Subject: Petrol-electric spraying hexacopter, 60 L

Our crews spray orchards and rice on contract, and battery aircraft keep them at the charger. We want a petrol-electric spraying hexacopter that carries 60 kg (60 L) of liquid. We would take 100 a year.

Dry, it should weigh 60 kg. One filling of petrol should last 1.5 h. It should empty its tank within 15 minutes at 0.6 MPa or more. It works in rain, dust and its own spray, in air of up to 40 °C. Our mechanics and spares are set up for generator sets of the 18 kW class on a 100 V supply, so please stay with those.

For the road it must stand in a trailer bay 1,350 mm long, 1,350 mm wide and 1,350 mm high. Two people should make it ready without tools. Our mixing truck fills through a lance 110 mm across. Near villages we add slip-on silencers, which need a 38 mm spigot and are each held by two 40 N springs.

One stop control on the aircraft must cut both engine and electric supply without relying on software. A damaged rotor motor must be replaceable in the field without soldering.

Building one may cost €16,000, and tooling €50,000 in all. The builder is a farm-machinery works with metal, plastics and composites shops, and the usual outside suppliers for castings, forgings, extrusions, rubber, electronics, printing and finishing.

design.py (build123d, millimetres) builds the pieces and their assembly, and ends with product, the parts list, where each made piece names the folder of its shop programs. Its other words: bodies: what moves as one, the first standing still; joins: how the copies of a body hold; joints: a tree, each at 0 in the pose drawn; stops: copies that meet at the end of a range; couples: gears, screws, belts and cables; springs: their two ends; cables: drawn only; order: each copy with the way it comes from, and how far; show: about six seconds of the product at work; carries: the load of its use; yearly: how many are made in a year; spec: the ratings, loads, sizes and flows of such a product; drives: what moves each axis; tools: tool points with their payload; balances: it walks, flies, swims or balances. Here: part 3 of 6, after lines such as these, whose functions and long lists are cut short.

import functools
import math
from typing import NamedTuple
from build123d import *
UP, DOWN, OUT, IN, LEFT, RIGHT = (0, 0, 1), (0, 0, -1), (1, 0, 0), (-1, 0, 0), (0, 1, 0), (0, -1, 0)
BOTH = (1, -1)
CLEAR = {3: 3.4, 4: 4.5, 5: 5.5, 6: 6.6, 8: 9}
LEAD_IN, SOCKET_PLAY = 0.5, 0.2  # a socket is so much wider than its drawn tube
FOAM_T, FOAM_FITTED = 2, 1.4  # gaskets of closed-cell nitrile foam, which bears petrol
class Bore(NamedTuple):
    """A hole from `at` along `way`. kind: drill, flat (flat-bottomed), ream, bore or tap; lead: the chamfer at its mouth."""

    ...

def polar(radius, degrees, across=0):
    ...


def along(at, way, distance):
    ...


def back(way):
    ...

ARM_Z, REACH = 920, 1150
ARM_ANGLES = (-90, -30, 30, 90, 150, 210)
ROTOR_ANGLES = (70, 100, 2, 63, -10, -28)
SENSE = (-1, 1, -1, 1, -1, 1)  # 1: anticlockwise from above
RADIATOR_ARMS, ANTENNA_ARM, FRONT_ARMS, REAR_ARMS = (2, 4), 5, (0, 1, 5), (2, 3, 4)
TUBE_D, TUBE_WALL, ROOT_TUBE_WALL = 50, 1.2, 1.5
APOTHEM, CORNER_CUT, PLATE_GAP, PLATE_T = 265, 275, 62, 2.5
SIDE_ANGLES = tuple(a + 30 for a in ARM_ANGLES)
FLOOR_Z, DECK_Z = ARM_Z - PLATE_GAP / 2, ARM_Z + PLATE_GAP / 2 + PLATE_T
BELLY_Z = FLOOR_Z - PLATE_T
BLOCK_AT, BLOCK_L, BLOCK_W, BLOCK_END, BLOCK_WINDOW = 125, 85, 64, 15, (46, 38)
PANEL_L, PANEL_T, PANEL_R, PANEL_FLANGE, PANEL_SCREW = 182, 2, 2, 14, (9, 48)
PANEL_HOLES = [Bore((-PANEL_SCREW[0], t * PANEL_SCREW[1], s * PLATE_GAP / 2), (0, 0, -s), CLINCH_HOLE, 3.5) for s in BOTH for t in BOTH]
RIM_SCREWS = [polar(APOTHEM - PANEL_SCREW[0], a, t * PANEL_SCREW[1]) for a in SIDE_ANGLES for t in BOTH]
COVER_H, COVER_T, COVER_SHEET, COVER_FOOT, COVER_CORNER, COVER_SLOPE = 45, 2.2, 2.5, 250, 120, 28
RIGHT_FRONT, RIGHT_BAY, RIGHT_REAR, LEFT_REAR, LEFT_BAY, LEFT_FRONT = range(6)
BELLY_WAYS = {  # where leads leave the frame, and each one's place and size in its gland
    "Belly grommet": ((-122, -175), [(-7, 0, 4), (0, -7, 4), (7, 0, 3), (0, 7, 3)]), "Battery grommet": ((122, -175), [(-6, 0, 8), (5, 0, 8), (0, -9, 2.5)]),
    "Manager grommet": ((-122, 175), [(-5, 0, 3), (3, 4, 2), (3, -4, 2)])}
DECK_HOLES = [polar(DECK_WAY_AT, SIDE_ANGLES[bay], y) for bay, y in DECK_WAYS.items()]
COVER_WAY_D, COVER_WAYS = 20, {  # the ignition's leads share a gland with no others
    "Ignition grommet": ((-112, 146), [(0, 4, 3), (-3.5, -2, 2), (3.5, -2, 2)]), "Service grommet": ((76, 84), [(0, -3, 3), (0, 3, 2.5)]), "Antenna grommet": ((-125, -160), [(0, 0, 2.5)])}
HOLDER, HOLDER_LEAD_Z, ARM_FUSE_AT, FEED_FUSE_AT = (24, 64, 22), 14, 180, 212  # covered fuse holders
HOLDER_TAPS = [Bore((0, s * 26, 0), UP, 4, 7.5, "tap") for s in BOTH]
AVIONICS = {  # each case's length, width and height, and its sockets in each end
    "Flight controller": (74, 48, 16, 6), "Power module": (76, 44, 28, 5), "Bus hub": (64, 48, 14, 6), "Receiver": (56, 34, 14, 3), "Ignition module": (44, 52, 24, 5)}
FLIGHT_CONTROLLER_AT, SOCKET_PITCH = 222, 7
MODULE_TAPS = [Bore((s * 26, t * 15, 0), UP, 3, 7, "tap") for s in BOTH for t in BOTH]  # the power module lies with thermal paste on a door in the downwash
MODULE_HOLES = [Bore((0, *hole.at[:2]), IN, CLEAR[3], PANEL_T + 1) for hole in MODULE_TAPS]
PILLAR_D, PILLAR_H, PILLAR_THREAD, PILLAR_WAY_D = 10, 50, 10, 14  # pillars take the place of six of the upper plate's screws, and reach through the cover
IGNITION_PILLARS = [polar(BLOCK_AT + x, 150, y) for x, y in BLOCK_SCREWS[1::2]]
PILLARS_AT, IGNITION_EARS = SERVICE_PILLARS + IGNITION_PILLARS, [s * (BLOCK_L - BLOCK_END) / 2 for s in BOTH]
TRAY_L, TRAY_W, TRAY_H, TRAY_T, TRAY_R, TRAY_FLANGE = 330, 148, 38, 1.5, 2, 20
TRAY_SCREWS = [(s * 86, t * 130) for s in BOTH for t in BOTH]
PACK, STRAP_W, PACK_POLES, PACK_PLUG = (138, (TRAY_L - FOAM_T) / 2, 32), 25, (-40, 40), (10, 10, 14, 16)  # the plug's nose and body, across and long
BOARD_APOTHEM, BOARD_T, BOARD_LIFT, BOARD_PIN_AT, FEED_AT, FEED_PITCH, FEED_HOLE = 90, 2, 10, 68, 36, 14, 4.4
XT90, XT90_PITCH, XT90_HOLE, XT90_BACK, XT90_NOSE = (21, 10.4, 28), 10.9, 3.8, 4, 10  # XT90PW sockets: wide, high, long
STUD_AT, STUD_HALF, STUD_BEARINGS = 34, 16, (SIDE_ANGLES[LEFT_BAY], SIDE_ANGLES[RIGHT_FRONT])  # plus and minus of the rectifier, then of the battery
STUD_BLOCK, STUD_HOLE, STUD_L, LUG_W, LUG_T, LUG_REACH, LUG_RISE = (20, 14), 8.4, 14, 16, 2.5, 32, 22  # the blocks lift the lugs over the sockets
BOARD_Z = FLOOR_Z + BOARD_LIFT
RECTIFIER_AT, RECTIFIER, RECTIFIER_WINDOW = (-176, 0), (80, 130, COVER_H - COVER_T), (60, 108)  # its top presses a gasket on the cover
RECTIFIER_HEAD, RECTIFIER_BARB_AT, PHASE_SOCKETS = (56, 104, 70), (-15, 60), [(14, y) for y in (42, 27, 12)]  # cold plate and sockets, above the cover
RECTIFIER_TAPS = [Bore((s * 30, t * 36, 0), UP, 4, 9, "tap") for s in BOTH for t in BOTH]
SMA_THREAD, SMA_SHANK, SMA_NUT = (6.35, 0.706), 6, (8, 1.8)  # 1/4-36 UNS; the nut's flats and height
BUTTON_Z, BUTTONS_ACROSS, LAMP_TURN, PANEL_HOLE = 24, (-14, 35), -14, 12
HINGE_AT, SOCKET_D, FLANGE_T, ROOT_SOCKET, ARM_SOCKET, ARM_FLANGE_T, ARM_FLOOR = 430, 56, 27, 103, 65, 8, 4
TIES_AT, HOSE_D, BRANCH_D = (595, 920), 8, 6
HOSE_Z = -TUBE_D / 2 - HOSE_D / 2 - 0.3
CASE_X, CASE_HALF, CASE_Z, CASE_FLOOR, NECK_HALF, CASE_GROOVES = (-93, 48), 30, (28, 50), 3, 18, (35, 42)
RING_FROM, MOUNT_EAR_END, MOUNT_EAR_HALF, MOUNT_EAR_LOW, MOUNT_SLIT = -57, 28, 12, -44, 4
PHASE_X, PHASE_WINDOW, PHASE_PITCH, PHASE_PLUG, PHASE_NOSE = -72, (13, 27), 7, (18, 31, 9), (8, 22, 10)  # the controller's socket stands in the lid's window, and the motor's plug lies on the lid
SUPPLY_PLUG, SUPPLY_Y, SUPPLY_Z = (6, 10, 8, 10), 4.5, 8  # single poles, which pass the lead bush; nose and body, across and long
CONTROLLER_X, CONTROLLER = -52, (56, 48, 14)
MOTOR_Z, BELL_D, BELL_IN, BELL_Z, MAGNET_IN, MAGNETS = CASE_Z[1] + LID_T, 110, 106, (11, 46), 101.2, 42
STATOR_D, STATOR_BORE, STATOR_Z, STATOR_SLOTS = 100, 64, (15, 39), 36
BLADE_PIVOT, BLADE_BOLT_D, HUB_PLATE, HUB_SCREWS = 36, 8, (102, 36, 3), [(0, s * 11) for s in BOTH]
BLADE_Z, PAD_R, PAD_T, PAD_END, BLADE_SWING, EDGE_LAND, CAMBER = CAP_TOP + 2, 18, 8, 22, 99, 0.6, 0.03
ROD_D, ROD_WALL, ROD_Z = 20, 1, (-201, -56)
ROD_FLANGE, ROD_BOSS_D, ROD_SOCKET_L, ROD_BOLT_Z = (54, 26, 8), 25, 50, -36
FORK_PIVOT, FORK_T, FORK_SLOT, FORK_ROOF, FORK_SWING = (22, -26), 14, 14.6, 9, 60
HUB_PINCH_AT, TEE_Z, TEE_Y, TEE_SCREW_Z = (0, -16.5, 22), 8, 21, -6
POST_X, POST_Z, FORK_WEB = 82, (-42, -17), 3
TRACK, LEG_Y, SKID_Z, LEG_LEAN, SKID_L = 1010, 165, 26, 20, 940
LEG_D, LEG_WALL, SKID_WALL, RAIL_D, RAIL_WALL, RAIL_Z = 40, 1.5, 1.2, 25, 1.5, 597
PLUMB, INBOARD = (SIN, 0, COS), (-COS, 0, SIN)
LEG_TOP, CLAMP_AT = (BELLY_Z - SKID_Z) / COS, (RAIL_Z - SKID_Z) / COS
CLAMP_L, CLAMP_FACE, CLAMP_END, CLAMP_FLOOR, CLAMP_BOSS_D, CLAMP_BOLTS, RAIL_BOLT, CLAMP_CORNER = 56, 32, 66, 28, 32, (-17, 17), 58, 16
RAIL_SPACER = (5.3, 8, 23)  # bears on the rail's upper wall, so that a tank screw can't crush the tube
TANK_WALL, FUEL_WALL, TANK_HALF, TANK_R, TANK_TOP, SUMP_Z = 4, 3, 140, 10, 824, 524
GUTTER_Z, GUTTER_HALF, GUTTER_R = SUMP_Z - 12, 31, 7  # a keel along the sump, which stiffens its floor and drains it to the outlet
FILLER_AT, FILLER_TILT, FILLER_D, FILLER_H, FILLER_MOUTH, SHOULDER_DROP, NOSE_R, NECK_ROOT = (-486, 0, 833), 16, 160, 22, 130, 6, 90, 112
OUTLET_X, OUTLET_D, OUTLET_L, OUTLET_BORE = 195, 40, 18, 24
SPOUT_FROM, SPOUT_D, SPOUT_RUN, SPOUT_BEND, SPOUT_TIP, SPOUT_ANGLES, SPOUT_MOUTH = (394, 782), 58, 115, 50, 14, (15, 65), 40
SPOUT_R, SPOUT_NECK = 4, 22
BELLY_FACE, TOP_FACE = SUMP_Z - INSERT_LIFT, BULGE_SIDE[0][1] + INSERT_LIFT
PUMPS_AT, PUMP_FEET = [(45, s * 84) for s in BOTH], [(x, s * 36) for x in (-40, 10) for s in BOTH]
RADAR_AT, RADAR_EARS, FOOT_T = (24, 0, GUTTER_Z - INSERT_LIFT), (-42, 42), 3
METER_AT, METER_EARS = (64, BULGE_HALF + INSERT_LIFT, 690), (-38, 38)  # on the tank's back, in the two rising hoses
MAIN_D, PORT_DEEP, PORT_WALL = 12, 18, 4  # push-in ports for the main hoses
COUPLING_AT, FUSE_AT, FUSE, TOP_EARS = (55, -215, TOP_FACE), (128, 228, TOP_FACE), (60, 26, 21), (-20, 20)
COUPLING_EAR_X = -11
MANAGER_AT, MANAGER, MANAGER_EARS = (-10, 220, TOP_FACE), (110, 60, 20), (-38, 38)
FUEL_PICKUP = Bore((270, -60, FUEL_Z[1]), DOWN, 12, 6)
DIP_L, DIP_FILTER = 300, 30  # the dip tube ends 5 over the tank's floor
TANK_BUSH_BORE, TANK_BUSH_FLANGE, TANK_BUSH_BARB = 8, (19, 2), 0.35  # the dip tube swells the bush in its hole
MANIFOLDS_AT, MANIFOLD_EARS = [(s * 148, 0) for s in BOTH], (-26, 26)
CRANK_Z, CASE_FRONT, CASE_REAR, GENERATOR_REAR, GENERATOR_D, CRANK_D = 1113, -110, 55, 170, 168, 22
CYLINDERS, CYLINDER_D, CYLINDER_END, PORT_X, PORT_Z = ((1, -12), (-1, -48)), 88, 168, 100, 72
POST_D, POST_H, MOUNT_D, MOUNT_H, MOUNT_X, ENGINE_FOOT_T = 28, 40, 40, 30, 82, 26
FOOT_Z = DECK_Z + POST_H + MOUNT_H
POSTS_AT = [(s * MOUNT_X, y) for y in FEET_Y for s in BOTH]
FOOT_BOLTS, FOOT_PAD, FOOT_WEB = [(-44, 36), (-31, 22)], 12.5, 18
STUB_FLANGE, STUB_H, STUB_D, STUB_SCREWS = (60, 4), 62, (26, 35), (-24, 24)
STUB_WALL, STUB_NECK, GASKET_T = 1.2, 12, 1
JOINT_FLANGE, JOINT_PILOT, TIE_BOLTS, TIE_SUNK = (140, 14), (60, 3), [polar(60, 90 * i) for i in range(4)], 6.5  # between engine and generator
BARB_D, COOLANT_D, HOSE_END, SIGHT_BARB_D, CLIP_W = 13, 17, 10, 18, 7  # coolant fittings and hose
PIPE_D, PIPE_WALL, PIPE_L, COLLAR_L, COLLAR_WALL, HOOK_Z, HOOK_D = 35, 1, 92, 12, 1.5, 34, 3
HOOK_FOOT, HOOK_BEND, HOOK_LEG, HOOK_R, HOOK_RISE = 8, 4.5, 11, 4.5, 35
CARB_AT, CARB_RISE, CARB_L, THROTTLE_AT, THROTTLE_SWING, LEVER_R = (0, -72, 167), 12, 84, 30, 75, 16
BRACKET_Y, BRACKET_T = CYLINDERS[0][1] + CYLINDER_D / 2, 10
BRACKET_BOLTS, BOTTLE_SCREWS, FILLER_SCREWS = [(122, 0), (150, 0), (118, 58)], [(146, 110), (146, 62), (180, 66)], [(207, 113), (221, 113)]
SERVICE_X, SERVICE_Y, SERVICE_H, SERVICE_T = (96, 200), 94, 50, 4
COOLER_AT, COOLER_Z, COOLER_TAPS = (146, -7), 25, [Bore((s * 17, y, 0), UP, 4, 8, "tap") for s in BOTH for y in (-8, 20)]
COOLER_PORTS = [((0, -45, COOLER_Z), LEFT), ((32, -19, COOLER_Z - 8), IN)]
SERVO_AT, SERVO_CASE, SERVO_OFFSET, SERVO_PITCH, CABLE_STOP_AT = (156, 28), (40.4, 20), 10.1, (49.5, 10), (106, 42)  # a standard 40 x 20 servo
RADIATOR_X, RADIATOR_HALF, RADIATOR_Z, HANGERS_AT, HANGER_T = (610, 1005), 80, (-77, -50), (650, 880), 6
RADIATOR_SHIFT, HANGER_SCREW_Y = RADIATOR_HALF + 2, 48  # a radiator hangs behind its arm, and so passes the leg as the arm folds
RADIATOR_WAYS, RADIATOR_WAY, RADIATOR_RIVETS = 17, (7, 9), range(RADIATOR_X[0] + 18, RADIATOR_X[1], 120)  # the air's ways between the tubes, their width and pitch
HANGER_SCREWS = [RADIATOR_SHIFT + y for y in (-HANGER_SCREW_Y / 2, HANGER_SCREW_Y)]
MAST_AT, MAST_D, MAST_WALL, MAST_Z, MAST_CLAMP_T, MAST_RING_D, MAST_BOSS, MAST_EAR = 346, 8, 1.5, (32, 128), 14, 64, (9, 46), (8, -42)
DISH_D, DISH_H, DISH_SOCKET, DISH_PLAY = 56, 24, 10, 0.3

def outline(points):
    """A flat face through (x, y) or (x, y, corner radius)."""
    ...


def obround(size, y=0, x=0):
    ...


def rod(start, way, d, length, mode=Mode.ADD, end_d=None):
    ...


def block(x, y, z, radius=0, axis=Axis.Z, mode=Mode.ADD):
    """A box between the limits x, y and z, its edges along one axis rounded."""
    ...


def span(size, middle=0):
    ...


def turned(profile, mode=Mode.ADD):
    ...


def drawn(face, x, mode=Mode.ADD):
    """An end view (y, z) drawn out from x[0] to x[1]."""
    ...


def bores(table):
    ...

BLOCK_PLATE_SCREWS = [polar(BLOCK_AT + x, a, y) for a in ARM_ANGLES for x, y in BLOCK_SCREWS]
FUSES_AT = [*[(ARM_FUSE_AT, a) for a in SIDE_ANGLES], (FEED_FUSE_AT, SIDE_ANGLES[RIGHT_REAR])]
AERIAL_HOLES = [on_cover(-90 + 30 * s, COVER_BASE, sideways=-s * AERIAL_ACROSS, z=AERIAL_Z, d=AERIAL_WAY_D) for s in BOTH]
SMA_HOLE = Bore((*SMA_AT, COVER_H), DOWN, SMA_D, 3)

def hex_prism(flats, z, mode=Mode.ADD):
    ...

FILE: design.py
def loop_round(d, gap):
    """The outline of a band round an arm and the hose under it."""
    big, small = d / 2 + gap, HOSE_D / 2 + 0.3 + gap
    angle = math.degrees(math.asin((big - small) / -HOSE_Z))
    with BuildSketch(mode=Mode.PRIVATE) as sketch:
        Circle(big)
        with Locations((0, HOSE_Z)):
            Circle(small)
        add(outline([polar(big, -angle), polar(big, 180 + angle), along((0, HOSE_Z), polar(1, 180 + angle), small), along((0, HOSE_Z), polar(1, -angle), small)]))
    return sketch.face()


def make_cable_tie():
    with BuildPart() as tie:
        drawn(loop_round(TUBE_D, 1.2), span(4.8))
        block(span(7), span(6), (HOSE_Z - 10, HOSE_Z - 5))
        drawn(loop_round(TUBE_D, 0), span(4.8), Mode.SUBTRACT)
    return tie.part


def make_battery_strap():
    with BuildPart() as strap:
        block(span(STRAP_W), span(TRAY_L + 3), (-1.5, TRAY_T + PACK[2] + 1.5), 2, Axis.X)
        block(span(STRAP_W), span(TRAY_L), (0, TRAY_T + PACK[2]), mode=Mode.SUBTRACT)
    return strap.part


# Bought units: drives


def make_stator():
    low, high = STATOR_Z
    with BuildPart() as stator:
        with BuildSketch(Plane.XY.offset(low)):
            Circle(STATOR_D / 2)
            Circle(STATOR_BORE / 2, mode=Mode.SUBTRACT)
            with PolarLocations(STATOR_D / 2, STATOR_SLOTS, 5):
                Rectangle(4, 2, mode=Mode.SUBTRACT)
        extrude(amount=high - low)
        with BuildSketch(Plane.XY.offset(low - 3.5)):
            with PolarLocations(42, STATOR_SLOTS):
                Rectangle(11, 5.8)
        extrude(amount=high - low + 7)
    return stator.part


def make_magnet_ring():
    with BuildPart() as ring:
        with BuildSketch(Plane.XY.offset(BELL_Z[0])):
            Circle(BELL_D / 2)
            Circle(BELL_IN / 2, mode=Mode.SUBTRACT)
        extrude(amount=BELL_Z[1] - BELL_Z[0])
        with BuildSketch(Plane.XY.offset(STATOR_Z[0])):
            with PolarLocations(MAGNET_IN / 2, MAGNETS):
                Rectangle(3, 6.2, align=(Align.MIN, Align.CENTER))
        extrude(amount=STATOR_Z[1] - STATOR_Z[0])
    return ring.part


def make_speed_controller():
    (length, wide, high), top = CONTROLLER, MOTOR_Z - CASE_Z[0] - CASE_FLOOR
    with BuildPart() as controller:
        block(span(length), span(wide), (0, high - 5), 4)
        for s in BOTH:
            rod((-4, s * 15, high - 5), OUT, 10, 22)
        block((length / 2 - 12, length / 2), span(30), (0, high))
        block(span(PHASE_WINDOW[0] - 1, PHASE_X - CONTROLLER_X), span(PHASE_WINDOW[1] - 1), (0, top), 2)
        block(span(PHASE_NOSE[0], PHASE_X - CONTROLLER_X), span(PHASE_NOSE[1]), (top - PHASE_NOSE[2], top), mode=Mode.SUBTRACT)
        bores([Bore((length / 2, s * SUPPLY_Y, SUPPLY_Z), IN, *SUPPLY_PLUG[:2]) for s in BOTH])
    return controller.part


MAIN_BORE, BRANCH_BORE = 9, 6
PUMP_PORTS = [((88, 0, -46), IN), ((48, 48, -56), RIGHT)]  # the mouths of inlet and outlet


def push_in(at, way, passage=0):
    """A port for a main hose, which goes in at `at` along `way`, and the passage behind it."""
    rod(at, way, MAIN_D + 2 * PORT_WALL - 2, 2)
    rod(at, way, MAIN_D + 3, 4)
    rod(along(at, way, 4), way, MAIN_D + 2 * PORT_WALL, PORT_DEEP + 2)
    bores([Bore(at, way, MAIN_D + 0.1, PORT_DEEP), Bore(at, way, MAIN_BORE, PORT_DEEP + passage)])


def make_pump():
    with BuildPart() as pump:
        block((-48, 18), span(84), (-FOOT_T, 0), 5)
        block((-44, 14), span(36), (-20, 0))
        rod((-70, 0, -36), OUT, 54, 92)
        for x in range(-64, -20, 8):
            rod((x, 0, -36), OUT, 58, 3)
        block((20, 62), span(60), (-72, -8), 9, Axis.X)
        block((62, 70), span(48), (-64, -16), 8, Axis.X)
        for y in BOTH:
            for z in (-65, -15):
                rod((62, y * 23, z), OUT, 7, 4)
        rod((-60, 0, -36), OUT, 30, 100, Mode.SUBTRACT)
        rod((-70, 0, -36), OUT, 8.1, 10, Mode.SUBTRACT)
        bores([Bore((x, y, 0), DOWN, CLEAR[5], FOOT_T) for x, y in PUMP_FEET])
        for at, way in PUMP_PORTS:
            push_in(at, way, 12)
    return pump.part


def make_pump_rotor():
    with BuildPart() as rotor:
        rod((-59.8, 0, 0), OUT, 29.8, 60)
        rod((-70, 0, 0), OUT, 8, 109.8)
        rod((22, 0, 2), OUT, 20, 10)
    return rotor.part


# Bought units: generator set

FOOT_LIFT = FOOT_Z - CRANK_Z
FOOT_PATTERN = [(s * (MOUNT_X + x), FOOT_LIFT + z) for s in BOTH for x, z in FOOT_BOLTS]
# The cylinders' jackets are a high point of the coolant loop. Each is bled at its back while the loop is filled, by a plug DIN 908 M8 x 1 on a ring DIN 7603
PORT_BLOCK, BLEED_AT, BLEED_SHANK, BLEED_COLLAR, BLEED_RING = (54, 62), (90, 64), (8, 8), (12, 3), (8.2, 11.5, 1)
BLEED_TAPS = [Bore((s * BLEED_AT[0], y + PORT_BLOCK[1] / 2, BLEED_AT[1]), RIGHT, BLEED_SHANK[0], 10, "tap", fine=1) for s, y in CYLINDERS]
ENGINE_TAPS = [*[Bore((x, CASE_FRONT, z), LEFT, 6, 14, "tap") for x, z in FOOT_PATTERN],
               *[Bore((s * PORT_X, y + v, PORT_Z), DOWN, 5, 12, "tap") for s, y in CYLINDERS for v in STUB_SCREWS],
               *[Bore((x, BRACKET_Y, z), RIGHT, 6, 12, "tap") for x, z in BRACKET_BOLTS],
               *[Bore((x, CASE_REAR, z), RIGHT, 6, JOINT_FLANGE[1], "tap") for x, z in TIE_BOLTS], *BLEED_TAPS]
GENERATOR_TAPS = [Bore((x, GENERATOR_REAR, z), RIGHT, 6, 14, "tap") for x, z in FOOT_PATTERN]
CARB = Plane(CARB_AT, x_dir=(0, *polar(1, 270 - CARB_RISE)), z_dir=(0, *polar(1, 180 - CARB_RISE)))  # its own y points right, where cable and hose leave it
WATER_Y, WATER_X, WATER_Z, SPOUT_L = -104, 70, 52, 30
WATER_SPOUTS = [Plane((s * WATER_X, WATER_Y - 8, WATER_Z), z_dir=(s * 0.35, -0.35, -0.87)) for s in BOTH]


def make_engine():
    with BuildPart() as engine:
        rod((0, CASE_FRONT, 0), LEFT, 104, CASE_REAR - CASE_FRONT)
        block(span(124), (CASE_FRONT, CASE_REAR), (-76, -24), 8, Axis.Y)
        rod((0, CASE_FRONT, 0), RIGHT, 100, 22)
        rod((0, CASE_FRONT - 8, 0), RIGHT, 86, 14, Mode.SUBTRACT)
        for a in range(0, 181, 30):
            x, z = polar(46, a)
            rod((x, CASE_FRONT, z), RIGHT, 9, 25)
        block(span(72), (-76, 14), (30, 90), 6)
        block(span(80), (-80, 18), (90, 99), 6)
        block(span(44), (-60, -14), (99, 140), 8)
        rod((0, -34, 132), (0, -0.62, 0.78), 40, 40)
        rod(CARB.origin, -CARB.z_dir, 44, 22)
        for s in BOTH:
            rod((s * 27, -76, 64), RIGHT, 10, 5)
            rod((s * 32, -70, 99), UP, 9, 6)
        for s, y in CYLINDERS:
            block((s * 45, s * 62), span(98, y), span(92), 14, Axis.X)
            rod((s * 50, y, 0), (s, 0, 0), CYLINDER_D, 98)
            rod((s * 148, y, 0), (s, 0, 0), CYLINDER_D + 2, 12)
            rod((s * 160, y, 0), (s, 0, 0), CYLINDER_D - 2, CYLINDER_END - 160, end_d=70)
            for a in (45, 135, 225, 315):
                v, z = polar(31, a)
                rod((s * 160, y + v, z), (s, 0, 0), 11, 12)
            block(span(PORT_BLOCK[0], s * PORT_X), span(PORT_BLOCK[1], y), (20, PORT_Z), 10)
            rod((s * WATER_X, y - 30, 20), UP, 26, WATER_Z - 20)
            rod((s * WATER_X, y - 18, WATER_Z), RIGHT, 26, y - 18 - WATER_Y + 12)
            rod((s * PORT_X, y, PORT_Z), DOWN, STUB_D[0] - 2 * STUB_WALL, 30, Mode.SUBTRACT)
        for spout in WATER_SPOUTS:
            rod(spout.origin, spout.z_dir, COOLANT_D, SPOUT_L - HOSE_END - 1)
            rod(spout.origin, spout.z_dir, BARB_D, SPOUT_L)
        rod((0, CASE_REAR, 0), RIGHT, *JOINT_FLANGE)
        rod((0, CASE_REAR, 0), LEFT, *JOINT_PILOT)
        block((112, 158), (0, BRACKET_Y), span(22))
        rod((BRACKET_BOLTS[2][0], BRACKET_Y, BRACKET_BOLTS[2][1]), RIGHT, 18, 18)
        block((147, 161), (BRACKET_Y, BRACKET_Y + 2), span(60), mode=Mode.SUBTRACT)
        rod((0, CASE_FRONT - 8, 0), LEFT, CRANK_D + 0.1, CASE_REAR - CASE_FRONT + 8 + JOINT_PILOT[1], Mode.SUBTRACT)
        rod((0, -70, 0), LEFT, 84, 80, Mode.SUBTRACT)
        bores(ENGINE_TAPS)
    return engine.part


def make_bleed_screw():
    with BuildPart() as screw:
        rod((0, 0, 0), DOWN, *BLEED_SHANK)
        rod((0, 0, 0), UP, *BLEED_COLLAR)
        chamfer(screw.faces().sort_by(Axis.Z)[-1].edges(), LEAD_IN)
        hex_prism(4, (-1, BLEED_COLLAR[1]), Mode.SUBTRACT)
    return screw.part


def make_crankshaft():
    with BuildPart() as crank:
        rod((0, -156, 0), LEFT, CRANK_D, 306)
        rod((0, -69.8, 0), LEFT, 80, 79.6)
        rod((0, -150, 0), LEFT, 75, 24)
        rod((0, -150, 0), LEFT, 32, 5, Mode.SUBTRACT)
        rod((0, -156, 0), LEFT, CRANK_D, 12)
        rod((0, -156, 0), LEFT, 9, 8, Mode.SUBTRACT)
        for a in (10, 100, 190, 280):
            x, z = polar(25, a)
            rod((x, -150, z), RIGHT, 9, 3)
        x, z = polar(26, 58)
        rod((x, -150, z), LEFT, 9, 24, Mode.SUBTRACT)
        block(span(6), (80, 140), (0, CRANK_D / 2 + 2.5))
    return crank.part


def make_pickup():
    with BuildPart() as pickup:
        block((40, 62), (-152, CASE_FRONT - 25), (-18, 6), 3, Axis.Y)
    return pickup.part


def make_plug_cap():
    with BuildPart() as cap:
        rod((0, 0, 0), OUT, 18, 30)
        rod((22, 0, 0), DOWN, 13, 24)
    return cap.part


def make_carburettor():
    with BuildPart() as carb:
        rod((0, 0, 0), UP, 46, CARB_L)
        rod((0, 0, 4), UP, 54, 9)
        block(span(50), (-30, 26), (18, 66), 6)
        block(span(56), (-40, -30), (30, 72), 9, Axis.Y)
        rod((0, 26, 46), LEFT, 32, 18)
        for y, z in ((12, 60), (-4, 62)):
            rod((20, y, z), OUT, 9, 24)
        rod((-38, 20, THROTTLE_AT + LEVER_R), OUT, 8, 20)
        rod((-38, 14, THROTTLE_AT + LEVER_R), LEFT, 8, 32)
        rod((-38, 14, THROTTLE_AT + LEVER_R), LEFT, 4.2, 32, Mode.SUBTRACT)
        rod((0, 0, 0), UP, 34, CARB_L, Mode.SUBTRACT)
        rod((-30, 0, THROTTLE_AT), OUT, 6.1, 54, Mode.SUBTRACT)
    return carb.part


def make_throttle_lever():
    with BuildPart() as lever:
        rod((-36, 0, 0), OUT, 6, 59.8)
        rod((0, 0, -0.5), UP, 33, 1)
        rod((-33, 0, 0), OUT, 18, 7.8)
        rod((-34, 0, 0), (0, *polar(1, 90 + THROTTLE_SWING / 2)), 4, LEVER_R + 3)
        rod((-41, *polar(LEVER_R, 90 + THROTTLE_SWING / 2)), OUT, 5, 7)
    return lever.part


def make_air_filter():
    with BuildPart() as cone:
        turned([(17, 0), (35, 0), (36, 8), (25, 68), (25.5, 74), (23, 77), (20, 77), (19, 75), (0, 75), (0, 70), (17, 60)])
        for a in range(0, 360, 12):
            rod((*polar(36.4, a), 9), (*polar(-0.18, a), 1), 4, 59, Mode.SUBTRACT)
    return cone.part


def make_generator():
    with BuildPart() as case:
        rod((0, CASE_REAR, 0), LEFT, JOINT_FLANGE[0], 10)
        rod((0, CASE_REAR + 10, 0), LEFT, GENERATOR_D - 12, GENERATOR_REAR - CASE_REAR - 10)
        for y in range(CASE_REAR + 14, GENERATOR_REAR - 16, 10):
            rod((0, y, 0), LEFT, GENERATOR_D, 3)
        block(span(124), (GENERATOR_REAR - 18, GENERATOR_REAR), (-76, -40), 8, Axis.Y)
        block((-92, -70), (100, 140), span(36), 4, Axis.X)
        rod((0, CASE_REAR + 17, 0), LEFT, 92, 78, Mode.SUBTRACT)
        rod((0, CASE_REAR, 0), LEFT, CRANK_D + 7, 100, Mode.SUBTRACT)
        for a in range(0, 360, 45):  # the rotor's fan draws air in at the rear and throws it out between the first two ribs
            x, z = polar(33, a)
            rod((x, GENERATOR_REAR, z), RIGHT, 20, 24, Mode.SUBTRACT)
            add(Solid.make_box(50, 7, 30, Plane((35, CASE_REAR + 17, -15))).rotate(Axis.Y, a + 22.5), mode=Mode.SUBTRACT)
        bores([*GENERATOR_TAPS, Bore((0, CASE_REAR, 0), LEFT, JOINT_PILOT[0] + 0.05, JOINT_PILOT[1] + 0.5)])
        bores([Bore((x, GENERATOR_REAR, z), RIGHT, *size) for x, z in TIE_BOLTS for size in ((11, TIE_SUNK), (CLEAR[6], GENERATOR_REAR - CASE_REAR))])
    return case.part


def make_generator_rotor():
    with BuildPart() as rotor:
        rod((0, 78, 0), LEFT, 90.4, 66)
        rod((0, 78, 0), LEFT, CRANK_D - 0.03, 66, Mode.SUBTRACT)
        for a in range(0, 360, 45):
            x, z = polar(29, a + 22.5)
            rod((x, 78, z), LEFT, 18, 66, Mode.SUBTRACT)
            add(Solid.make_box(25, 5, 2, Plane((20, 73, -1))).rotate(Axis.Y, a))
        block(span(6), (78, 144), (0, CRANK_D / 2 + 2.8), mode=Mode.SUBTRACT)
    return rotor.part


def make_rubber_mount():
    with BuildPart() as mount:
        turned([(0, -23), (4, -23), (4, 0), (MOUNT_D / 2, 0), (MOUNT_D / 2, MOUNT_H), (4, MOUNT_H), (4, MOUNT_H - 8), (0, MOUNT_H - 8)])
    return mount.part


def from_bracket(points):
    return [Bore((x, BRACKET_Y, z), RIGHT, 4, 8, "tap") for x, z in points]


HEADER_X, HEADER_Y = 214, 6


def make_overflow_bottle():
    with BuildPart() as bottle:
        block((131, 193), (-26, BRACKET_Y), (47, 122), 5)
        bores(from_bracket(BOTTLE_SCREWS))
    return bottle.part


def make_bottle_cap():
    with BuildPart() as cap:
        rod((150, HEADER_Y, 122), UP, 36, 12)
        rod((150, HEADER_Y, 130), OUT, 7, 26)
    return cap.part


def make_coolant_filler():
    with BuildPart() as filler:
        rod((HEADER_X, HEADER_Y, 78), UP, SIGHT_BARB_D, 14)
        rod((HEADER_X, HEADER_Y, 92), UP, 27, 32)
        rod((HEADER_X, HEADER_Y, 124), UP, 36, 12)
        rod((HEADER_X, HEADER_Y, 130), IN, 7, 24)
        block(span(26, HEADER_X), (HEADER_Y, BRACKET_Y), (106, 120))
        rod((HEADER_X, HEADER_Y, 136), DOWN, 24, 10, Mode.SUBTRACT)
        bores(from_bracket(FILLER_SCREWS))
    return filler.part


def make_pressure_cap():
    with BuildPart() as cap:
        rod((HEADER_X, HEADER_Y, 136), UP, 44, 6)
        rod((HEADER_X, HEADER_Y, 136), DOWN, 24, 8)
        block(span(60, HEADER_X), span(16, HEADER_Y), (136, 143), 5)
    return cap.part


def make_sight_hose():
    with BuildPart() as hose:
        rod((HEADER_X, HEADER_Y, 14), UP, 24, 78)
        rod((HEADER_X, HEADER_Y, 14), UP, SIGHT_BARB_D - 0.6, 78, Mode.SUBTRACT)
    return hose.part


def make_coolant_tee():
    with BuildPart() as tee:
        rod((HEADER_X, HEADER_Y, -6), UP, 30, 20)
        rod((HEADER_X, HEADER_Y, -26), UP, BARB_D, 20)
        rod((HEADER_X, HEADER_Y, 14), UP, SIGHT_BARB_D, 14)
        rod((HEADER_X - 12, HEADER_Y, 2), OUT, BARB_D, 38)
    return tee.part


def make_coolant_pump():
    with BuildPart() as pump:
        block(span(46), (-14, 26), (0, 10), 6)
        rod((0, 29, COOLER_Z), RIGHT, 42, 58)
        for at, way in COOLER_PORTS:
            rod(at, way, BARB_D, 32)
        bores(COOLER_TAPS)
    return pump.part


def make_servo():
    """Its output's axis is z, and its ears lie on z = 0."""
    with BuildPart() as case:
        block(span(SERVO_CASE[0], -SERVO_OFFSET), span(SERVO_CASE[1]), (-26.7, 10), 1)
        block(span(54.5, -SERVO_OFFSET), span(SERVO_CASE[1]), (0, 2.5), 1.6)
        rod((0, 0, 10), UP, 13, 1.6)
        rod((0, 0, 11.6), DOWN, 6, 4, Mode.SUBTRACT)
        bores([Bore((-SERVO_OFFSET + s * SERVO_PITCH[0] / 2, t * SERVO_PITCH[1] / 2, 0), UP, 4.4, 2.5) for s in BOTH for t in BOTH])
    return case.part


def make_servo_horn():
    with BuildPart() as horn:
        rod((0, 0, 7.8), UP, 5.9, 7.6)
        rod((0, 0, 12), UP, 10, 4.4)
        block((-3, 3), (0, 19), (14.4, 16.4), 2)
    return horn.part


HORN_Z = 15.4


def make_cable_stop():
    """Holds the throttle cable's sheath in line with the servo's horn."""
    with BuildPart() as stop:
        rod((0, 0, 0), DOWN, 4, 5)
        hex_prism(7, (0, HORN_Z + 4))
        rod((-5, 0, HORN_Z), OUT, 4.2, 10, Mode.SUBTRACT)
    return stop.part


RADIATOR_TAPS = [Bore((x, s * (y - RADIATOR_SHIFT), RADIATOR_Z[1]), DOWN, 3, 7, "tap") for x in HANGERS_AT for y in HANGER_SCREWS for s in BOTH]
RADIATOR_PORTS = [(RADIATOR_X[0] + 14, s * 15) for s in BOTH]


def make_radiator():
    (low, high), (wide, pitch) = RADIATOR_Z, RADIATOR_WAY
    with BuildPart() as radiator:
        block(RADIATOR_X, span(2 * RADIATOR_HALF), RADIATOR_Z, 5)
        with BuildSketch(Plane.XY.offset(low)):
            with Locations((sum(RADIATOR_X) / 2 + 6, 0)), GridLocations(0, pitch, 1, RADIATOR_WAYS):
                Rectangle(RADIATOR_X[1] - RADIATOR_X[0] - 44, wide)
        extrude(amount=high - low, mode=Mode.SUBTRACT)
        for x in range(RADIATOR_X[0] + 64, RADIATOR_X[1] - 20, 24):
            block(span(1, x), span(2 * RADIATOR_HALF - 2), (low + 4, high - 4))
        for x in HANGERS_AT:
            block(span(10, x), span(2 * RADIATOR_HALF), RADIATOR_Z)
        for x in RADIATOR_RIVETS:
            for s in BOTH:
                rod((x, s * RADIATOR_HALF, (low + high) / 2), (0, s, 0), 7, 1.5, end_d=4.5)
        for x, y in RADIATOR_PORTS:
            rod((x, y, high), UP, BARB_D, 14)
        bores(RADIATOR_TAPS)
    return radiator.part


# Bought units: electrics


def make_case(length, wide, high, sockets=0):
    """A cased board with a row of sockets in each end."""
    with BuildPart() as case:
        block(span(length), span(wide), (0, high), 3)
        chamfer(case.faces().sort_by(Axis.Z)[-1].edges(), 1)
        for k in range(sockets):
            for s in BOTH:
                block(span(8, s * length / 2), span(5, (k - (sockets - 1) / 2) * SOCKET_PITCH), span(7, high / 2), mode=Mode.SUBTRACT)
    return case.part


def make_power_module():
    with BuildPart() as module:
        add(make_case(*AVIONICS["Power module"]))
        bores(MODULE_TAPS)
    return module.part


def make_ignition_module():
    with BuildPart() as module:
        add(make_case(*AVIONICS["Ignition module"]))
        block(span(14), span(2 * IGNITION_EARS[0] + 14), (0, SERVICE_T), 4)
        bores([Bore((0, y, 0), UP, CLEAR[5], SERVICE_T) for y in IGNITION_EARS])
    return module.part


def make_fuse_holder():
    """Its lid clips on, over the fuse and the studs that take a lead from each end."""
    wide, long, high = HOLDER
    with BuildPart() as holder:
        block(span(wide - 1), span(long - 1), (0, high / 2), 2.5)
        block(span(wide), span(long), (high / 2 - 2, high), 3)
        chamfer(holder.faces().sort_by(Axis.Z)[-1].edges(), 1.5)
        bores(HOLDER_TAPS)
    return holder.part


def make_battery():
    with BuildPart() as pack:
        add(make_case(*PACK))
        bores([Bore((x, PACK[1] / 2, PACK[2] / 2), RIGHT, *PACK_PLUG[:2]) for x in PACK_POLES])
    return pack.part


def make_pole_plug(nose, deep, d, long):
    with BuildPart() as plug:
        turned([(0, -deep), (nose / 2 + 0.02, -deep), (nose / 2 + 0.02, 0), (d / 2, 0), (d / 2, long - 4), (0.36 * d, long), (0, long)])
    return plug.part


def make_rectifier():
    (wide, long, top), (x, z) = RECTIFIER_HEAD, RECTIFIER_BARB_AT
    with BuildPart() as rectifier:
        block(span(RECTIFIER[0]), span(RECTIFIER[1]), (0, RECTIFIER[2]), 4)
        block(span(wide), span(long - 2 * HOSE_END - 4), (0, top), 4)
        block(span(wide), span(long), (0, COVER_H + 2), 4)
        block((0, wide / 2), (0, long / 2), (0, top), 4)
        rod((x, -long / 2, z), LEFT, BARB_D, long)
        bores(RECTIFIER_TAPS)
    return rectifier.part


def plug_nose(wall):
    """The keyed outline of an XT90, so much inside the socket's."""
    half, high = XT90[0] / 2 - wall, XT90[1] - wall
    return outline([(-half, wall), (half, wall), (half, high), (2.5 - half, high), (-half, high - 2.5)])


XT90_MOUTH = XT90[2] - XT90_BACK


def make_socket():
    """It lies on the board, with its pins at x = 0 and its mouth toward +x."""
    with BuildPart() as socket:
        drawn(plug_nose(0), (-XT90_BACK, XT90_MOUTH))
        drawn(plug_nose(1), (XT90_MOUTH - XT90_NOSE, XT90_MOUTH), Mode.SUBTRACT)
    return socket.part


def make_plug():
    with BuildPart() as plug:
        drawn(plug_nose(0.98), (XT90_MOUTH - XT90_NOSE, XT90_MOUTH))
        block((XT90_MOUTH, XT90_MOUTH + 12), span(XT90[0]), (0, XT90[1]), 1, Axis.X)
    return plug.part


def make_bus_stud():
    with BuildPart() as stud:
        rod((0, 0, 0), DOWN, STUD_HOLE - 0.2, BOARD_T)
        rod((0, 0, 0), UP, STUD_BLOCK[0], 2)
        hex_prism(STUD_BLOCK[0] - 4, (2, STUD_BLOCK[1]))
        rod((0, 0, STUD_BLOCK[1]), UP, 8, STUD_L)
    return stud.part


def make_lug(d, upright=False):
    """A ring lug whose barrel points along +x, or stands up beside the stud."""
    with BuildPart() as lug:
        extrude(obround((30, LUG_W), x=15 - LUG_W / 2), LUG_T, dir=UP)
        rod(*(((LUG_REACH / 2, 0, 0), UP, d, LUG_RISE) if upright else ((LUG_REACH / 2 - 2, 0, d / 2), OUT, d, LUG_REACH / 2 + 2)))
        rod((0, 0, 0), UP, 8.4, LUG_T, Mode.SUBTRACT)
    return lug.part


def make_phase_plug():
    """Its head seals on the lid."""
    with BuildPart() as plug:
        block(span(PHASE_NOSE[0] + 0.04), span(PHASE_NOSE[1]), (-PHASE_NOSE[2], 0))
        block(span(PHASE_PLUG[0]), span(PHASE_PLUG[1]), (0, PHASE_PLUG[2]), 2)
        chamfer(plug.faces().sort_by(Axis.Z)[-1].edges(), 1)
    return plug.part


def make_aerial_socket():
    with BuildPart() as socket:
        hex_prism(SMA_NUT[0], (0, 2.5))
        rod((0, 0, -SMA_SHANK), UP, SMA_THREAD[0], SMA_SHANK + 18)
        rod((0, 0, 18), DOWN, 4.6, 2, Mode.SUBTRACT)
    return socket.part


def make_aerial_nut():
    flats, high = SMA_NUT
    with BuildPart() as nut:
        hex_prism(flats, (0, high))
        rod((0, 0, 0), UP, SMA_THREAD[0], high, Mode.SUBTRACT)
    return nut.part


def top_ears(x, ears=TOP_EARS):
    block(span(14, x), (ears[0] - 7, ears[1] + 7), (0, FOOT_T), 4)
    bores([Bore((x, y, 0), UP, CLEAR[5], FOOT_T) for y in ears])

def make_battery_manager():
    with BuildPart() as manager:
        block(span(MANAGER[0]), span(MANAGER[1]), (0, MANAGER[2]), 4)
        top_ears(0, MANAGER_EARS)
    return manager.part


def make_battery_coupling():
    with BuildPart() as coupling:
        block(span(44), span(12), (0, 21), 3, Axis.X)
        block(span(1), span(14), (19.5, 22), mode=Mode.SUBTRACT)
        top_ears(COUPLING_EAR_X)
    return coupling.part


def make_battery_fuse():
    with BuildPart() as fuse:
        block(span(FUSE[0]), span(FUSE[1]), (0, FUSE[2]), 4, Axis.X)
        top_ears(0)
    return fuse.part


def make_panel_part(head, high):
    """A button or lamp with its bezel on z = 0 and its barrel through the cover."""
    with BuildPart() as part:
        turned([(0, -20), (PANEL_HOLE / 2, -20), (PANEL_HOLE / 2, 0), (head / 2, 0), (head / 2, 1.5), (head / 2 - 2, 2), (head / 2 - 3, high), (0, high)])
    return part.part


def make_panel_nut():
    with BuildPart() as nut:
        hex_prism(14, (0, 2))
        rod((0, 0, 0), UP, PANEL_HOLE, 2, Mode.SUBTRACT)
    return nut.part


def make_antenna():
    with BuildPart() as antenna:
        turned([(0, 0), (DISH_D / 2, 0), (DISH_D / 2 + 5, 5, 2), (DISH_D / 2 + 2, 13, 5), (0, 14)])
    return antenna.part


def eared_case(size, ears):
    block(span(size[0]), span(size[1]), (-size[2], 0), 4)
    block((ears[0] - 6, ears[1] + 6), span(14), (-FOOT_T, 0), 4)
    bores([Bore((x, 0, 0), DOWN, CLEAR[5], FOOT_T) for x in ears])


def make_radar():
    with BuildPart() as radar:
        eared_case((68, 62, 20), RADAR_EARS)
        rod((0, 0, -20), DOWN, 52, 4, end_d=44)
    return radar.part


# Bought units: the liquid's way


METER_WAYS, METER_END, METER_Z = (-13, 13), 43, -16


def make_flow_meter():
    with BuildPart() as meter:
        eared_case((54, 50, 30), METER_EARS)
        for x in METER_WAYS:
            for s in BOTH:
                push_in((x, s * METER_END, METER_Z), (0, -s, 0), METER_END)
    return meter.part


MANIFOLD_PORT = ((-27, 0, -12), OUT)


def make_manifold():
    with BuildPart() as manifold:
        block(span(18), span(64), (-FOOT_T, 0), 4)
        block(span(18), span(40), (-22, 0), 3, Axis.Y)
        for y in (-13, 0, 13):
            rod((0, y, -12), OUT, 12, 21)
        push_in(*MANIFOLD_PORT, 9)
        bores([Bore((0, y, 0), DOWN, CLEAR[4], FOOT_T) for y in MANIFOLD_EARS])
        bores([Bore((0, -17, -12), LEFT, 10, 34), *[Bore((21, y, -12), IN, *size) for y in (-13, 0, 13) for size in ((BRANCH_BORE, 21), (HOSE_D + 0.1, 15))]])
    return manifold.part


VALVE_Z, VALVE_PORTS = -46, [((0, s * 36, -36), (0, -s, 0)) for s in BOTH]  # one port for each pump
VALVE_WAY = Bore(*VALVE_PORTS[0], 7, 72)


def make_outlet_valve():
    with BuildPart() as valve:
        turned([(OUTLET_D / 2, -3), (25, -3), (25, -22), (14, -24), (14, VALVE_Z), (4.05, VALVE_Z), (4.05, VALVE_Z + 6), (9, VALVE_Z + 6), (9, -OUTLET_L), (OUTLET_D / 2, -OUTLET_L)])
        for at, way in VALVE_PORTS:
            push_in(at, way)
        bores([VALVE_WAY])
    return valve.part


def make_valve_lever():
    with BuildPart() as lever:
        rod((0, 0, VALVE_Z + 6.1), UP, 17.8, 14)
        rod((0, 0, VALVE_Z - 8), UP, 8, 15)
        rod((0, 0, VALVE_Z - 0.1), DOWN, 22, 10)
        extrude(Pos(0, 0, VALVE_Z - 16) * obround((72, 28), x=48), 11, dir=UP)
        block((0, 24), span(14), (VALVE_Z - 12, VALVE_Z - 3))
        extrude(Pos(0, 0, VALVE_Z - 16) * obround((40, 12), x=56), 11, dir=UP, mode=Mode.SUBTRACT)
        bores([VALVE_WAY, Bore((0, 0, VALVE_Z + 7), UP, 10, 14)])
    return lever.part


def screw_cap(thread, d, deep, ribs, skirt):
    turned([(thread / 2, 0), (d / 2 + skirt, 0), (d / 2 + skirt, 5), (d / 2, 6), (d / 2 - 1, deep + 4, 3), (0, deep + 4), (0, deep), (thread / 2, deep)])
    for a in range(0, 360, 360 // ribs):
        rod((*polar(d / 2 - 1, a), 5), UP, 6, deep - 3)


def make_filler_cap():
    with BuildPart() as cap:
        screw_cap(FILLER_D, 180, FILLER_H, 12, 5)
        rod((0, 0, FILLER_H - 4), UP, 182, 2.5)
        rod((0, 0, FILLER_H + 4), UP, 74, 9, end_d=60)
        for a in range(0, 360, 90):
            rod((*polar(32, a + 45), FILLER_H + 3), (*polar(1, a + 45), 0), 12, 52)
        rod((0, 0, 0), UP, FILLER_D, FILLER_H, Mode.SUBTRACT)
    return cap.part


FUEL_CAP_DEEP = 18
NECKS = {"Filler neck": (FILLER_MOUTH, FILLER_D, SHOULDER_DROP + FILLER_H), "Fuel neck": (SPOUT_MOUTH, SPOUT_D, SPOUT_NECK), "Outlet neck": (OUTLET_BORE, OUTLET_D, OUTLET_L)}


def make_fuel_cap():
    with BuildPart() as cap:
        screw_cap(SPOUT_D, 70, FUEL_CAP_DEEP, 12, 1)
    return cap.part


def make_tank_bush():
    (flange, high), r = TANK_BUSH_FLANGE, FUEL_PICKUP.d / 2
    with BuildPart() as bush:
        turned([(TANK_BUSH_BORE / 2, high), (flange / 2, high, 1), (flange / 2, 0), (r, 0), (r, -FUEL_WALL - 0.1), (r + TANK_BUSH_BARB, -FUEL_WALL - 0.1),
                (r - 0.5, -8), (TANK_BUSH_BORE / 2, -8)])
    return bush.part


def make_fuel_pickup():
    with BuildPart() as pickup:
        turned([(2, -DIP_L), (4, -DIP_L), (4, DIP_FILTER - DIP_L), (3, DIP_FILTER - DIP_L), (3, -12), (4.15, -8),
                (4.15, TANK_BUSH_FLANGE[1]), (10, TANK_BUSH_FLANGE[1]), (10, 22), (4, 22), (4, 34), (2, 34)])
    return pickup.part


def make_hose_tee():
    with BuildPart() as tee:
        rod((-17, TEE_Y, TEE_Z), OUT, 13, 34)
        rod((0, TEE_Y, TEE_Z), UP, 14, 20)
        block(span(10), (ROD_BOSS_D / 2, ROD_BOSS_D / 2 + 4), (TEE_SCREW_Z - 5, TEE_Z))
        bores([Bore((0, ROD_BOSS_D / 2, TEE_SCREW_Z), LEFT, CLEAR[3], 4), Bore((-17, TEE_Y, TEE_Z), OUT, 9, 34), Bore((0, TEE_Y, TEE_Z), UP, HOSE_D + 3, 20)])
    return tee.part


def make_collet(hose):
    r = hose / 2
    with BuildPart() as collet:
        turned([(r + 0.1, -6), (r + 1.5, -6), (r + 1.5, 2), (r + 4, 2), (r + 4, COLLET_H), (r + 0.1, COLLET_H)])
    return collet.part


NOZZLE_STEM, NOZZLE_L, CHECK_Z, COLLET_H = 15, 42, -23, 4.5
NOZZLE_BARB, FERRULE = (4.4, 12), (BRANCH_D, 7.2, 9)  # the branch hose is crimped on inside the post


def make_nozzle_body():
    with BuildPart() as nozzle:
        barb, top = NOZZLE_BARB[0] / 2, NOZZLE_STEM + NOZZLE_BARB[1]
        turned([(3, 0), (1.4, 2), (1.4, top), (barb, top), (barb, NOZZLE_STEM), (5, NOZZLE_STEM), (5, 0), (9.5, 0), (9.5, -34), (11.5, -36), (11.5, -40), (9, -NOZZLE_L), (3, -NOZZLE_L)])
        rod((4, 0, CHECK_Z), OUT, 19, 10)
        rod((13, 0, CHECK_Z), OUT, 27, 14)
        rod((27, 0, CHECK_Z), OUT, 16, 14, end_d=14)
        for a in range(0, 360, 60):
            y, z = polar(13, a)
            rod((14, y, CHECK_Z + z), OUT, 4, 12)
    return nozzle.part


def make_nozzle_cap():
    with BuildPart() as cap:
        turned([(3, 0), (13, 0), (13.5, -16), (10, -19), (9, -26), (5, -27), (4, -31), (0.8, -31), (0.8, -26), (3, -24)])
        block(span(32), span(4), (-17, -1), 1)
        block(span(4), span(32), (-17, -1), 1)
        rod((0, 0, -11), DOWN, 29, 2.5)
        for a in range(0, 360, 90):
            rod((*polar(9.5, a), -17), DOWN, 4, 8)
        rod((0, 0, 0), DOWN, 6, 20, Mode.SUBTRACT)
        block(span(12), span(1.2), (-31, -29), mode=Mode.SUBTRACT)  # the fan spreads along the slot, across the line of flight
    return cap.part


# Where every copy stands


def seat(at, way):
    """The place of a screw that goes in at `at` along `way`, or of a nut that is run on there."""
    return Plane(at, z_dir=back(way)).location


def over(table, grip=0):
    return [seat(along(h.at, h.way, -grip), h.way) for h in table]


def level(points, z, way):
    return [seat((x, y, z), way) for x, y in points]


def within(frames, *places):
    return [frame * place for frame in frames for place in places]


def head_and_nut(frames, points, way, half):
    return (within(frames, *[seat(along(p, way, -half), way) for p in points]), within(frames, *[seat(along(p, way, half), back(way)) for p in points]))


ORIGIN, LYING = Pos(0, 0, 0), Rot(0, 90, 0)
ARMS = [Pos(0, 0, ARM_Z) * Rot(0, 0, a) for a in ARM_ANGLES]
BLOCKS, HINGES, MOUNTS = (within(ARMS, Pos(x, 0, 0)) for x in (BLOCK_AT, HINGE_AT, REACH))
PANELS = [Pos(0, 0, ARM_Z) * Rot(0, 0, a) * Pos(APOTHEM, 0, 0) for a in SIDE_ANGLES]
BAYS = [Pos(0, 0, FLOOR_Z) * Rot(0, 0, a) for a in SIDE_ANGLES]
DOORS = within(PANELS, Plane((-PANEL_T, 0, 0), x_dir=LEFT, z_dir=IN).location)
MOTORS = within(MOUNTS, Pos(0, 0, MOTOR_Z))
BELLS = [Pos(*polar(REACH, a), ARM_Z + MOTOR_Z) * Rot(0, 0, turn) for a, turn in zip(ARM_ANGLES, ROTOR_ANGLES)]
PIVOTS = within(BELLS, *[Rot(0, 0, a) * Pos(BLADE_PIVOT, 0, 0) for a in (0, 180)])
BLADES = {hand: [p * Pos(0, 0, BLADE_Z) for i, p in enumerate(PIVOTS) if SENSE[i // 2] == hand] for hand in BOTH}
LENSES = within(MOUNTS, Plane((CASE_X[1], 0, 0), x_dir=LEFT, z_dir=OUT).location)
ROD_SOCKETS = within(MOUNTS, Pos(0, 0, MOUNT_EAR_LOW))
FORKS = [Pos(*polar(REACH, a), ARM_Z + ROD_Z[0]) * Rot(0, 0, 0 if k in FRONT_ARMS else 180) for k, a in enumerate(ARM_ANGLES)]
FORK_PLAY = (FORK_SLOT - FORK_T) / 2  # the springs press each arm on the far cheek
FORK_ARMS = within(FORKS, *[Pos(s * FORK_PIVOT[0], FORK_PLAY, FORK_PIVOT[1]) * Rot(0, 0, 90 - 90 * s) for s in BOTH])
NOZZLES = within(FORK_ARMS, Pos(POST_X, 0, POST_Z[0]))
COOLED = [ARMS[k] for k in RADIATOR_ARMS]
RADIATOR_SIDES = (1, -1)  # the rear, in each cooled arm's own frame
RADIATORS = [arm * Pos(0, s * RADIATOR_SHIFT, 0) for arm, s in zip(COOLED, RADIATOR_SIDES)]
HANGERS = [arm * Pos(x, 0, 0) * Rot(0, 0, 90 - 90 * s) for arm, s in zip(COOLED, RADIATOR_SIDES) for x in HANGERS_AT]
MAST = ARMS[ANTENNA_ARM] * Pos(MAST_AT, 0, 0)
SKIDS = [Rot(0, 0, a) * Pos(TRACK / 2, 0, SKID_Z) * Rot(0, -LEG_LEAN, 0) for a in (0, 180)]
LEGS = within(SKIDS, Pos(0, -LEG_Y, 0), Pos(0, LEG_Y, 0))  # right front, right rear, left rear, left front
LEG_OUT = (RIGHT, LEFT, RIGHT, LEFT)  # away from the tanks, in each leg's own frame
SKID_ENDS = within(SKIDS, *[Plane((0, s * SKID_L / 2, 0), z_dir=(0, -s, 0)).location for s in BOTH])
SOCKETS, CLAMPS = within(LEGS, Pos(0, 0, LEG_TOP)), within(LEGS, Pos(0, 0, CLAMP_AT))
DECK, CRANK, TRAY = Pos(0, 0, DECK_Z), Pos(0, 0, CRANK_Z), Pos(0, 0, BELLY_Z - TRAY_H)
COVER, BOARD_TOP = DECK * Pos(0, 0, FOAM_FITTED), BOARD_Z + BOARD_T
BOARD_SOCKETS = [Pos(0, 0, BOARD_TOP) * Rot(0, 0, a) * Pos(BOARD_PIN_AT, 0, 0) for a in SIDE_ANGLES]
GUARDS = [Pos(0, 0, BOARD_TOP) * Rot(0, 0, a) * Pos(STUD_AT, 0, 0) for a in STUD_BEARINGS]
LUGS = within(GUARDS, *[Pos(0, s * STUD_HALF, STUD_BLOCK[1]) for s in (-1, 1)])
HOLDERS = [Pos(0, 0, FLOOR_Z) * Rot(0, 0, a) * Pos(radius, 0, 0) for radius, a in FUSES_AT]
CONTROLLERS = within(MOUNTS, Pos(CONTROLLER_X, 0, CASE_Z[0] + CASE_FLOOR))
PACKS = [TRAY * Pos(0, s * (TRAY_L - PACK[1]) / 2, TRAY_T) * Rot(0, 0, 90 - 90 * s) for s in BOTH]  # rear, front
CARBURETTOR = CRANK * CARB.location
SERVICES = DECK * Pos(0, 0, PILLAR_H)
COOLER = SERVICES * Pos(*COOLER_AT, SERVICE_T)
SERVO = SERVICES * Plane((SERVO_AT[0] - SERVO_OFFSET, SERVICE_Y, SERVO_AT[1]), x_dir=IN, z_dir=RIGHT).location
IGNITION = SERVICES * Pos(*[sum(values) / 2 for values in zip(*IGNITION_PILLARS)]) * Rot(0, 0, SIDE_ANGLES[RIGHT_REAR])
STUBS = [CRANK * Pos(s * PORT_X, y, PORT_Z + GASKET_T) for s, y in CYLINDERS]
PUMPS, VALVE = [Pos(x, y, BELLY_FACE) for x, y in PUMPS_AT], Pos(OUTLET_X, 0, GUTTER_Z)
HOOK_FROM = math.sqrt((PIPE_D / 2 + HOOK_D / 2) ** 2 - HOOK_R ** 2)
RAIL_BOLT_AT = along((0, 0, 0), INBOARD, RAIL_BOLT)
SPACER_SEAT = RAIL_D / 2 - math.sqrt((RAIL_D / 2 - RAIL_WALL) ** 2 - (RAIL_SPACER[1] / 2) ** 2)
BEHIND_BRACKET = BRACKET_Y + BRACKET_T
COOLANT_PORTS = [*[CRANK * spout.offset(SPOUT_L).location for spout in WATER_SPOUTS], *[COOLER * seat(*port) for port in COOLER_PORTS],
                 *[CRANK * seat(at, way) for at, way in (((HEADER_X + 26, HEADER_Y, 2), IN), ((HEADER_X, HEADER_Y, -26), UP))],
                 *[DECK * Pos(*RECTIFIER_AT) * seat((RECTIFIER_BARB_AT[0], s * RECTIFIER_HEAD[1] / 2, RECTIFIER_BARB_AT[1]), (0, -s, 0)) for s in BOTH]]
RADIATOR_MOUTHS = within(RADIATORS, *[Pos(x, y, RADIATOR_Z[1] + 14) for x, y in RADIATOR_PORTS])
BEHIND_MOUTH = Pos(0, 0, -CLIP_W - 1)

PLACES = {
    "Lower plate": [Pos(0, 0, BELLY_Z)], "Upper plate": [Pos(0, 0, DECK_Z - PLATE_T)], "Root block": BLOCKS,
    "Side panel": [panel for bay, panel in enumerate(PANELS) if bay != RIGHT_REAR], "Converter panel": [PANELS[RIGHT_REAR]], "Module screw": within([PANELS[RIGHT_REAR]], *over(MODULE_HOLES)),
    "Clinch nut": within(PANELS, *[seat(along(h.at, h.way, PANEL_T), back(h.way)) for h in PANEL_HOLES]), "Cover": [COVER], "Cover gasket": [DECK],
    "Mount grommet": within([COVER], *level(POSTS_AT, COVER_H, DOWN)), "Pillar grommet": within([COVER], *level(PILLARS_AT, COVER_H, DOWN)), "Aerial grommet": within([COVER], *over(AERIAL_HOLES)),
    "Aerial socket": within([COVER], *over([SMA_HOLE])), "Aerial nut": [COVER * seat(along(SMA_HOLE.at, DOWN, COVER_T), UP)],
    "Rectifier gasket": [DECK * Pos(*RECTIFIER_AT, RECTIFIER[2])],
    **{name: [Pos(*at, FLOOR_Z)] for name, (at, _) in BELLY_WAYS.items()}, **{name: [COVER * Pos(*at, COVER_H)] for name, (at, _) in COVER_WAYS.items()},
    "Deck grommet": level(DECK_HOLES, DECK_Z, DOWN), "Pillar": level(PILLARS_AT, DECK_Z, DOWN), "Pillar screw": within([SERVICES], *level(PILLARS_AT, SERVICE_T, DOWN)),
    "Lower block screw": level(BLOCK_PLATE_SCREWS, BELLY_Z, UP), "Upper block screw": level([p for p in BLOCK_PLATE_SCREWS if p not in PILLARS_AT], DECK_Z, DOWN),
    "Panel screw": level(RIM_SCREWS, BELLY_Z, UP), "Cover screw": level(RIM_SCREWS, DECK_Z + FOAM_FITTED + COVER_T, DOWN),
    "Root fairing": within(ARMS, Plane((CORNER_CUT, 0, 0), x_dir=LEFT, z_dir=OUT).location),
    "Battery tray": [TRAY], "Tray screw": level(TRAY_SCREWS, BELLY_Z - TRAY_T, UP), "Tray nut": level(TRAY_SCREWS, FLOOR_Z, DOWN),
    "Battery": PACKS, "Pack plug": within(PACKS, *[seat((x, PACK[1] / 2, PACK[2] / 2), RIGHT) for x in PACK_POLES]), "Battery strap": [TRAY], "Battery manager": [Pos(*MANAGER_AT)],
    "Pack pad": [PACKS[0] * Plane((0, -PACK[1] / 2, PACK[2] / 2), x_dir=OUT, z_dir=RIGHT).location],
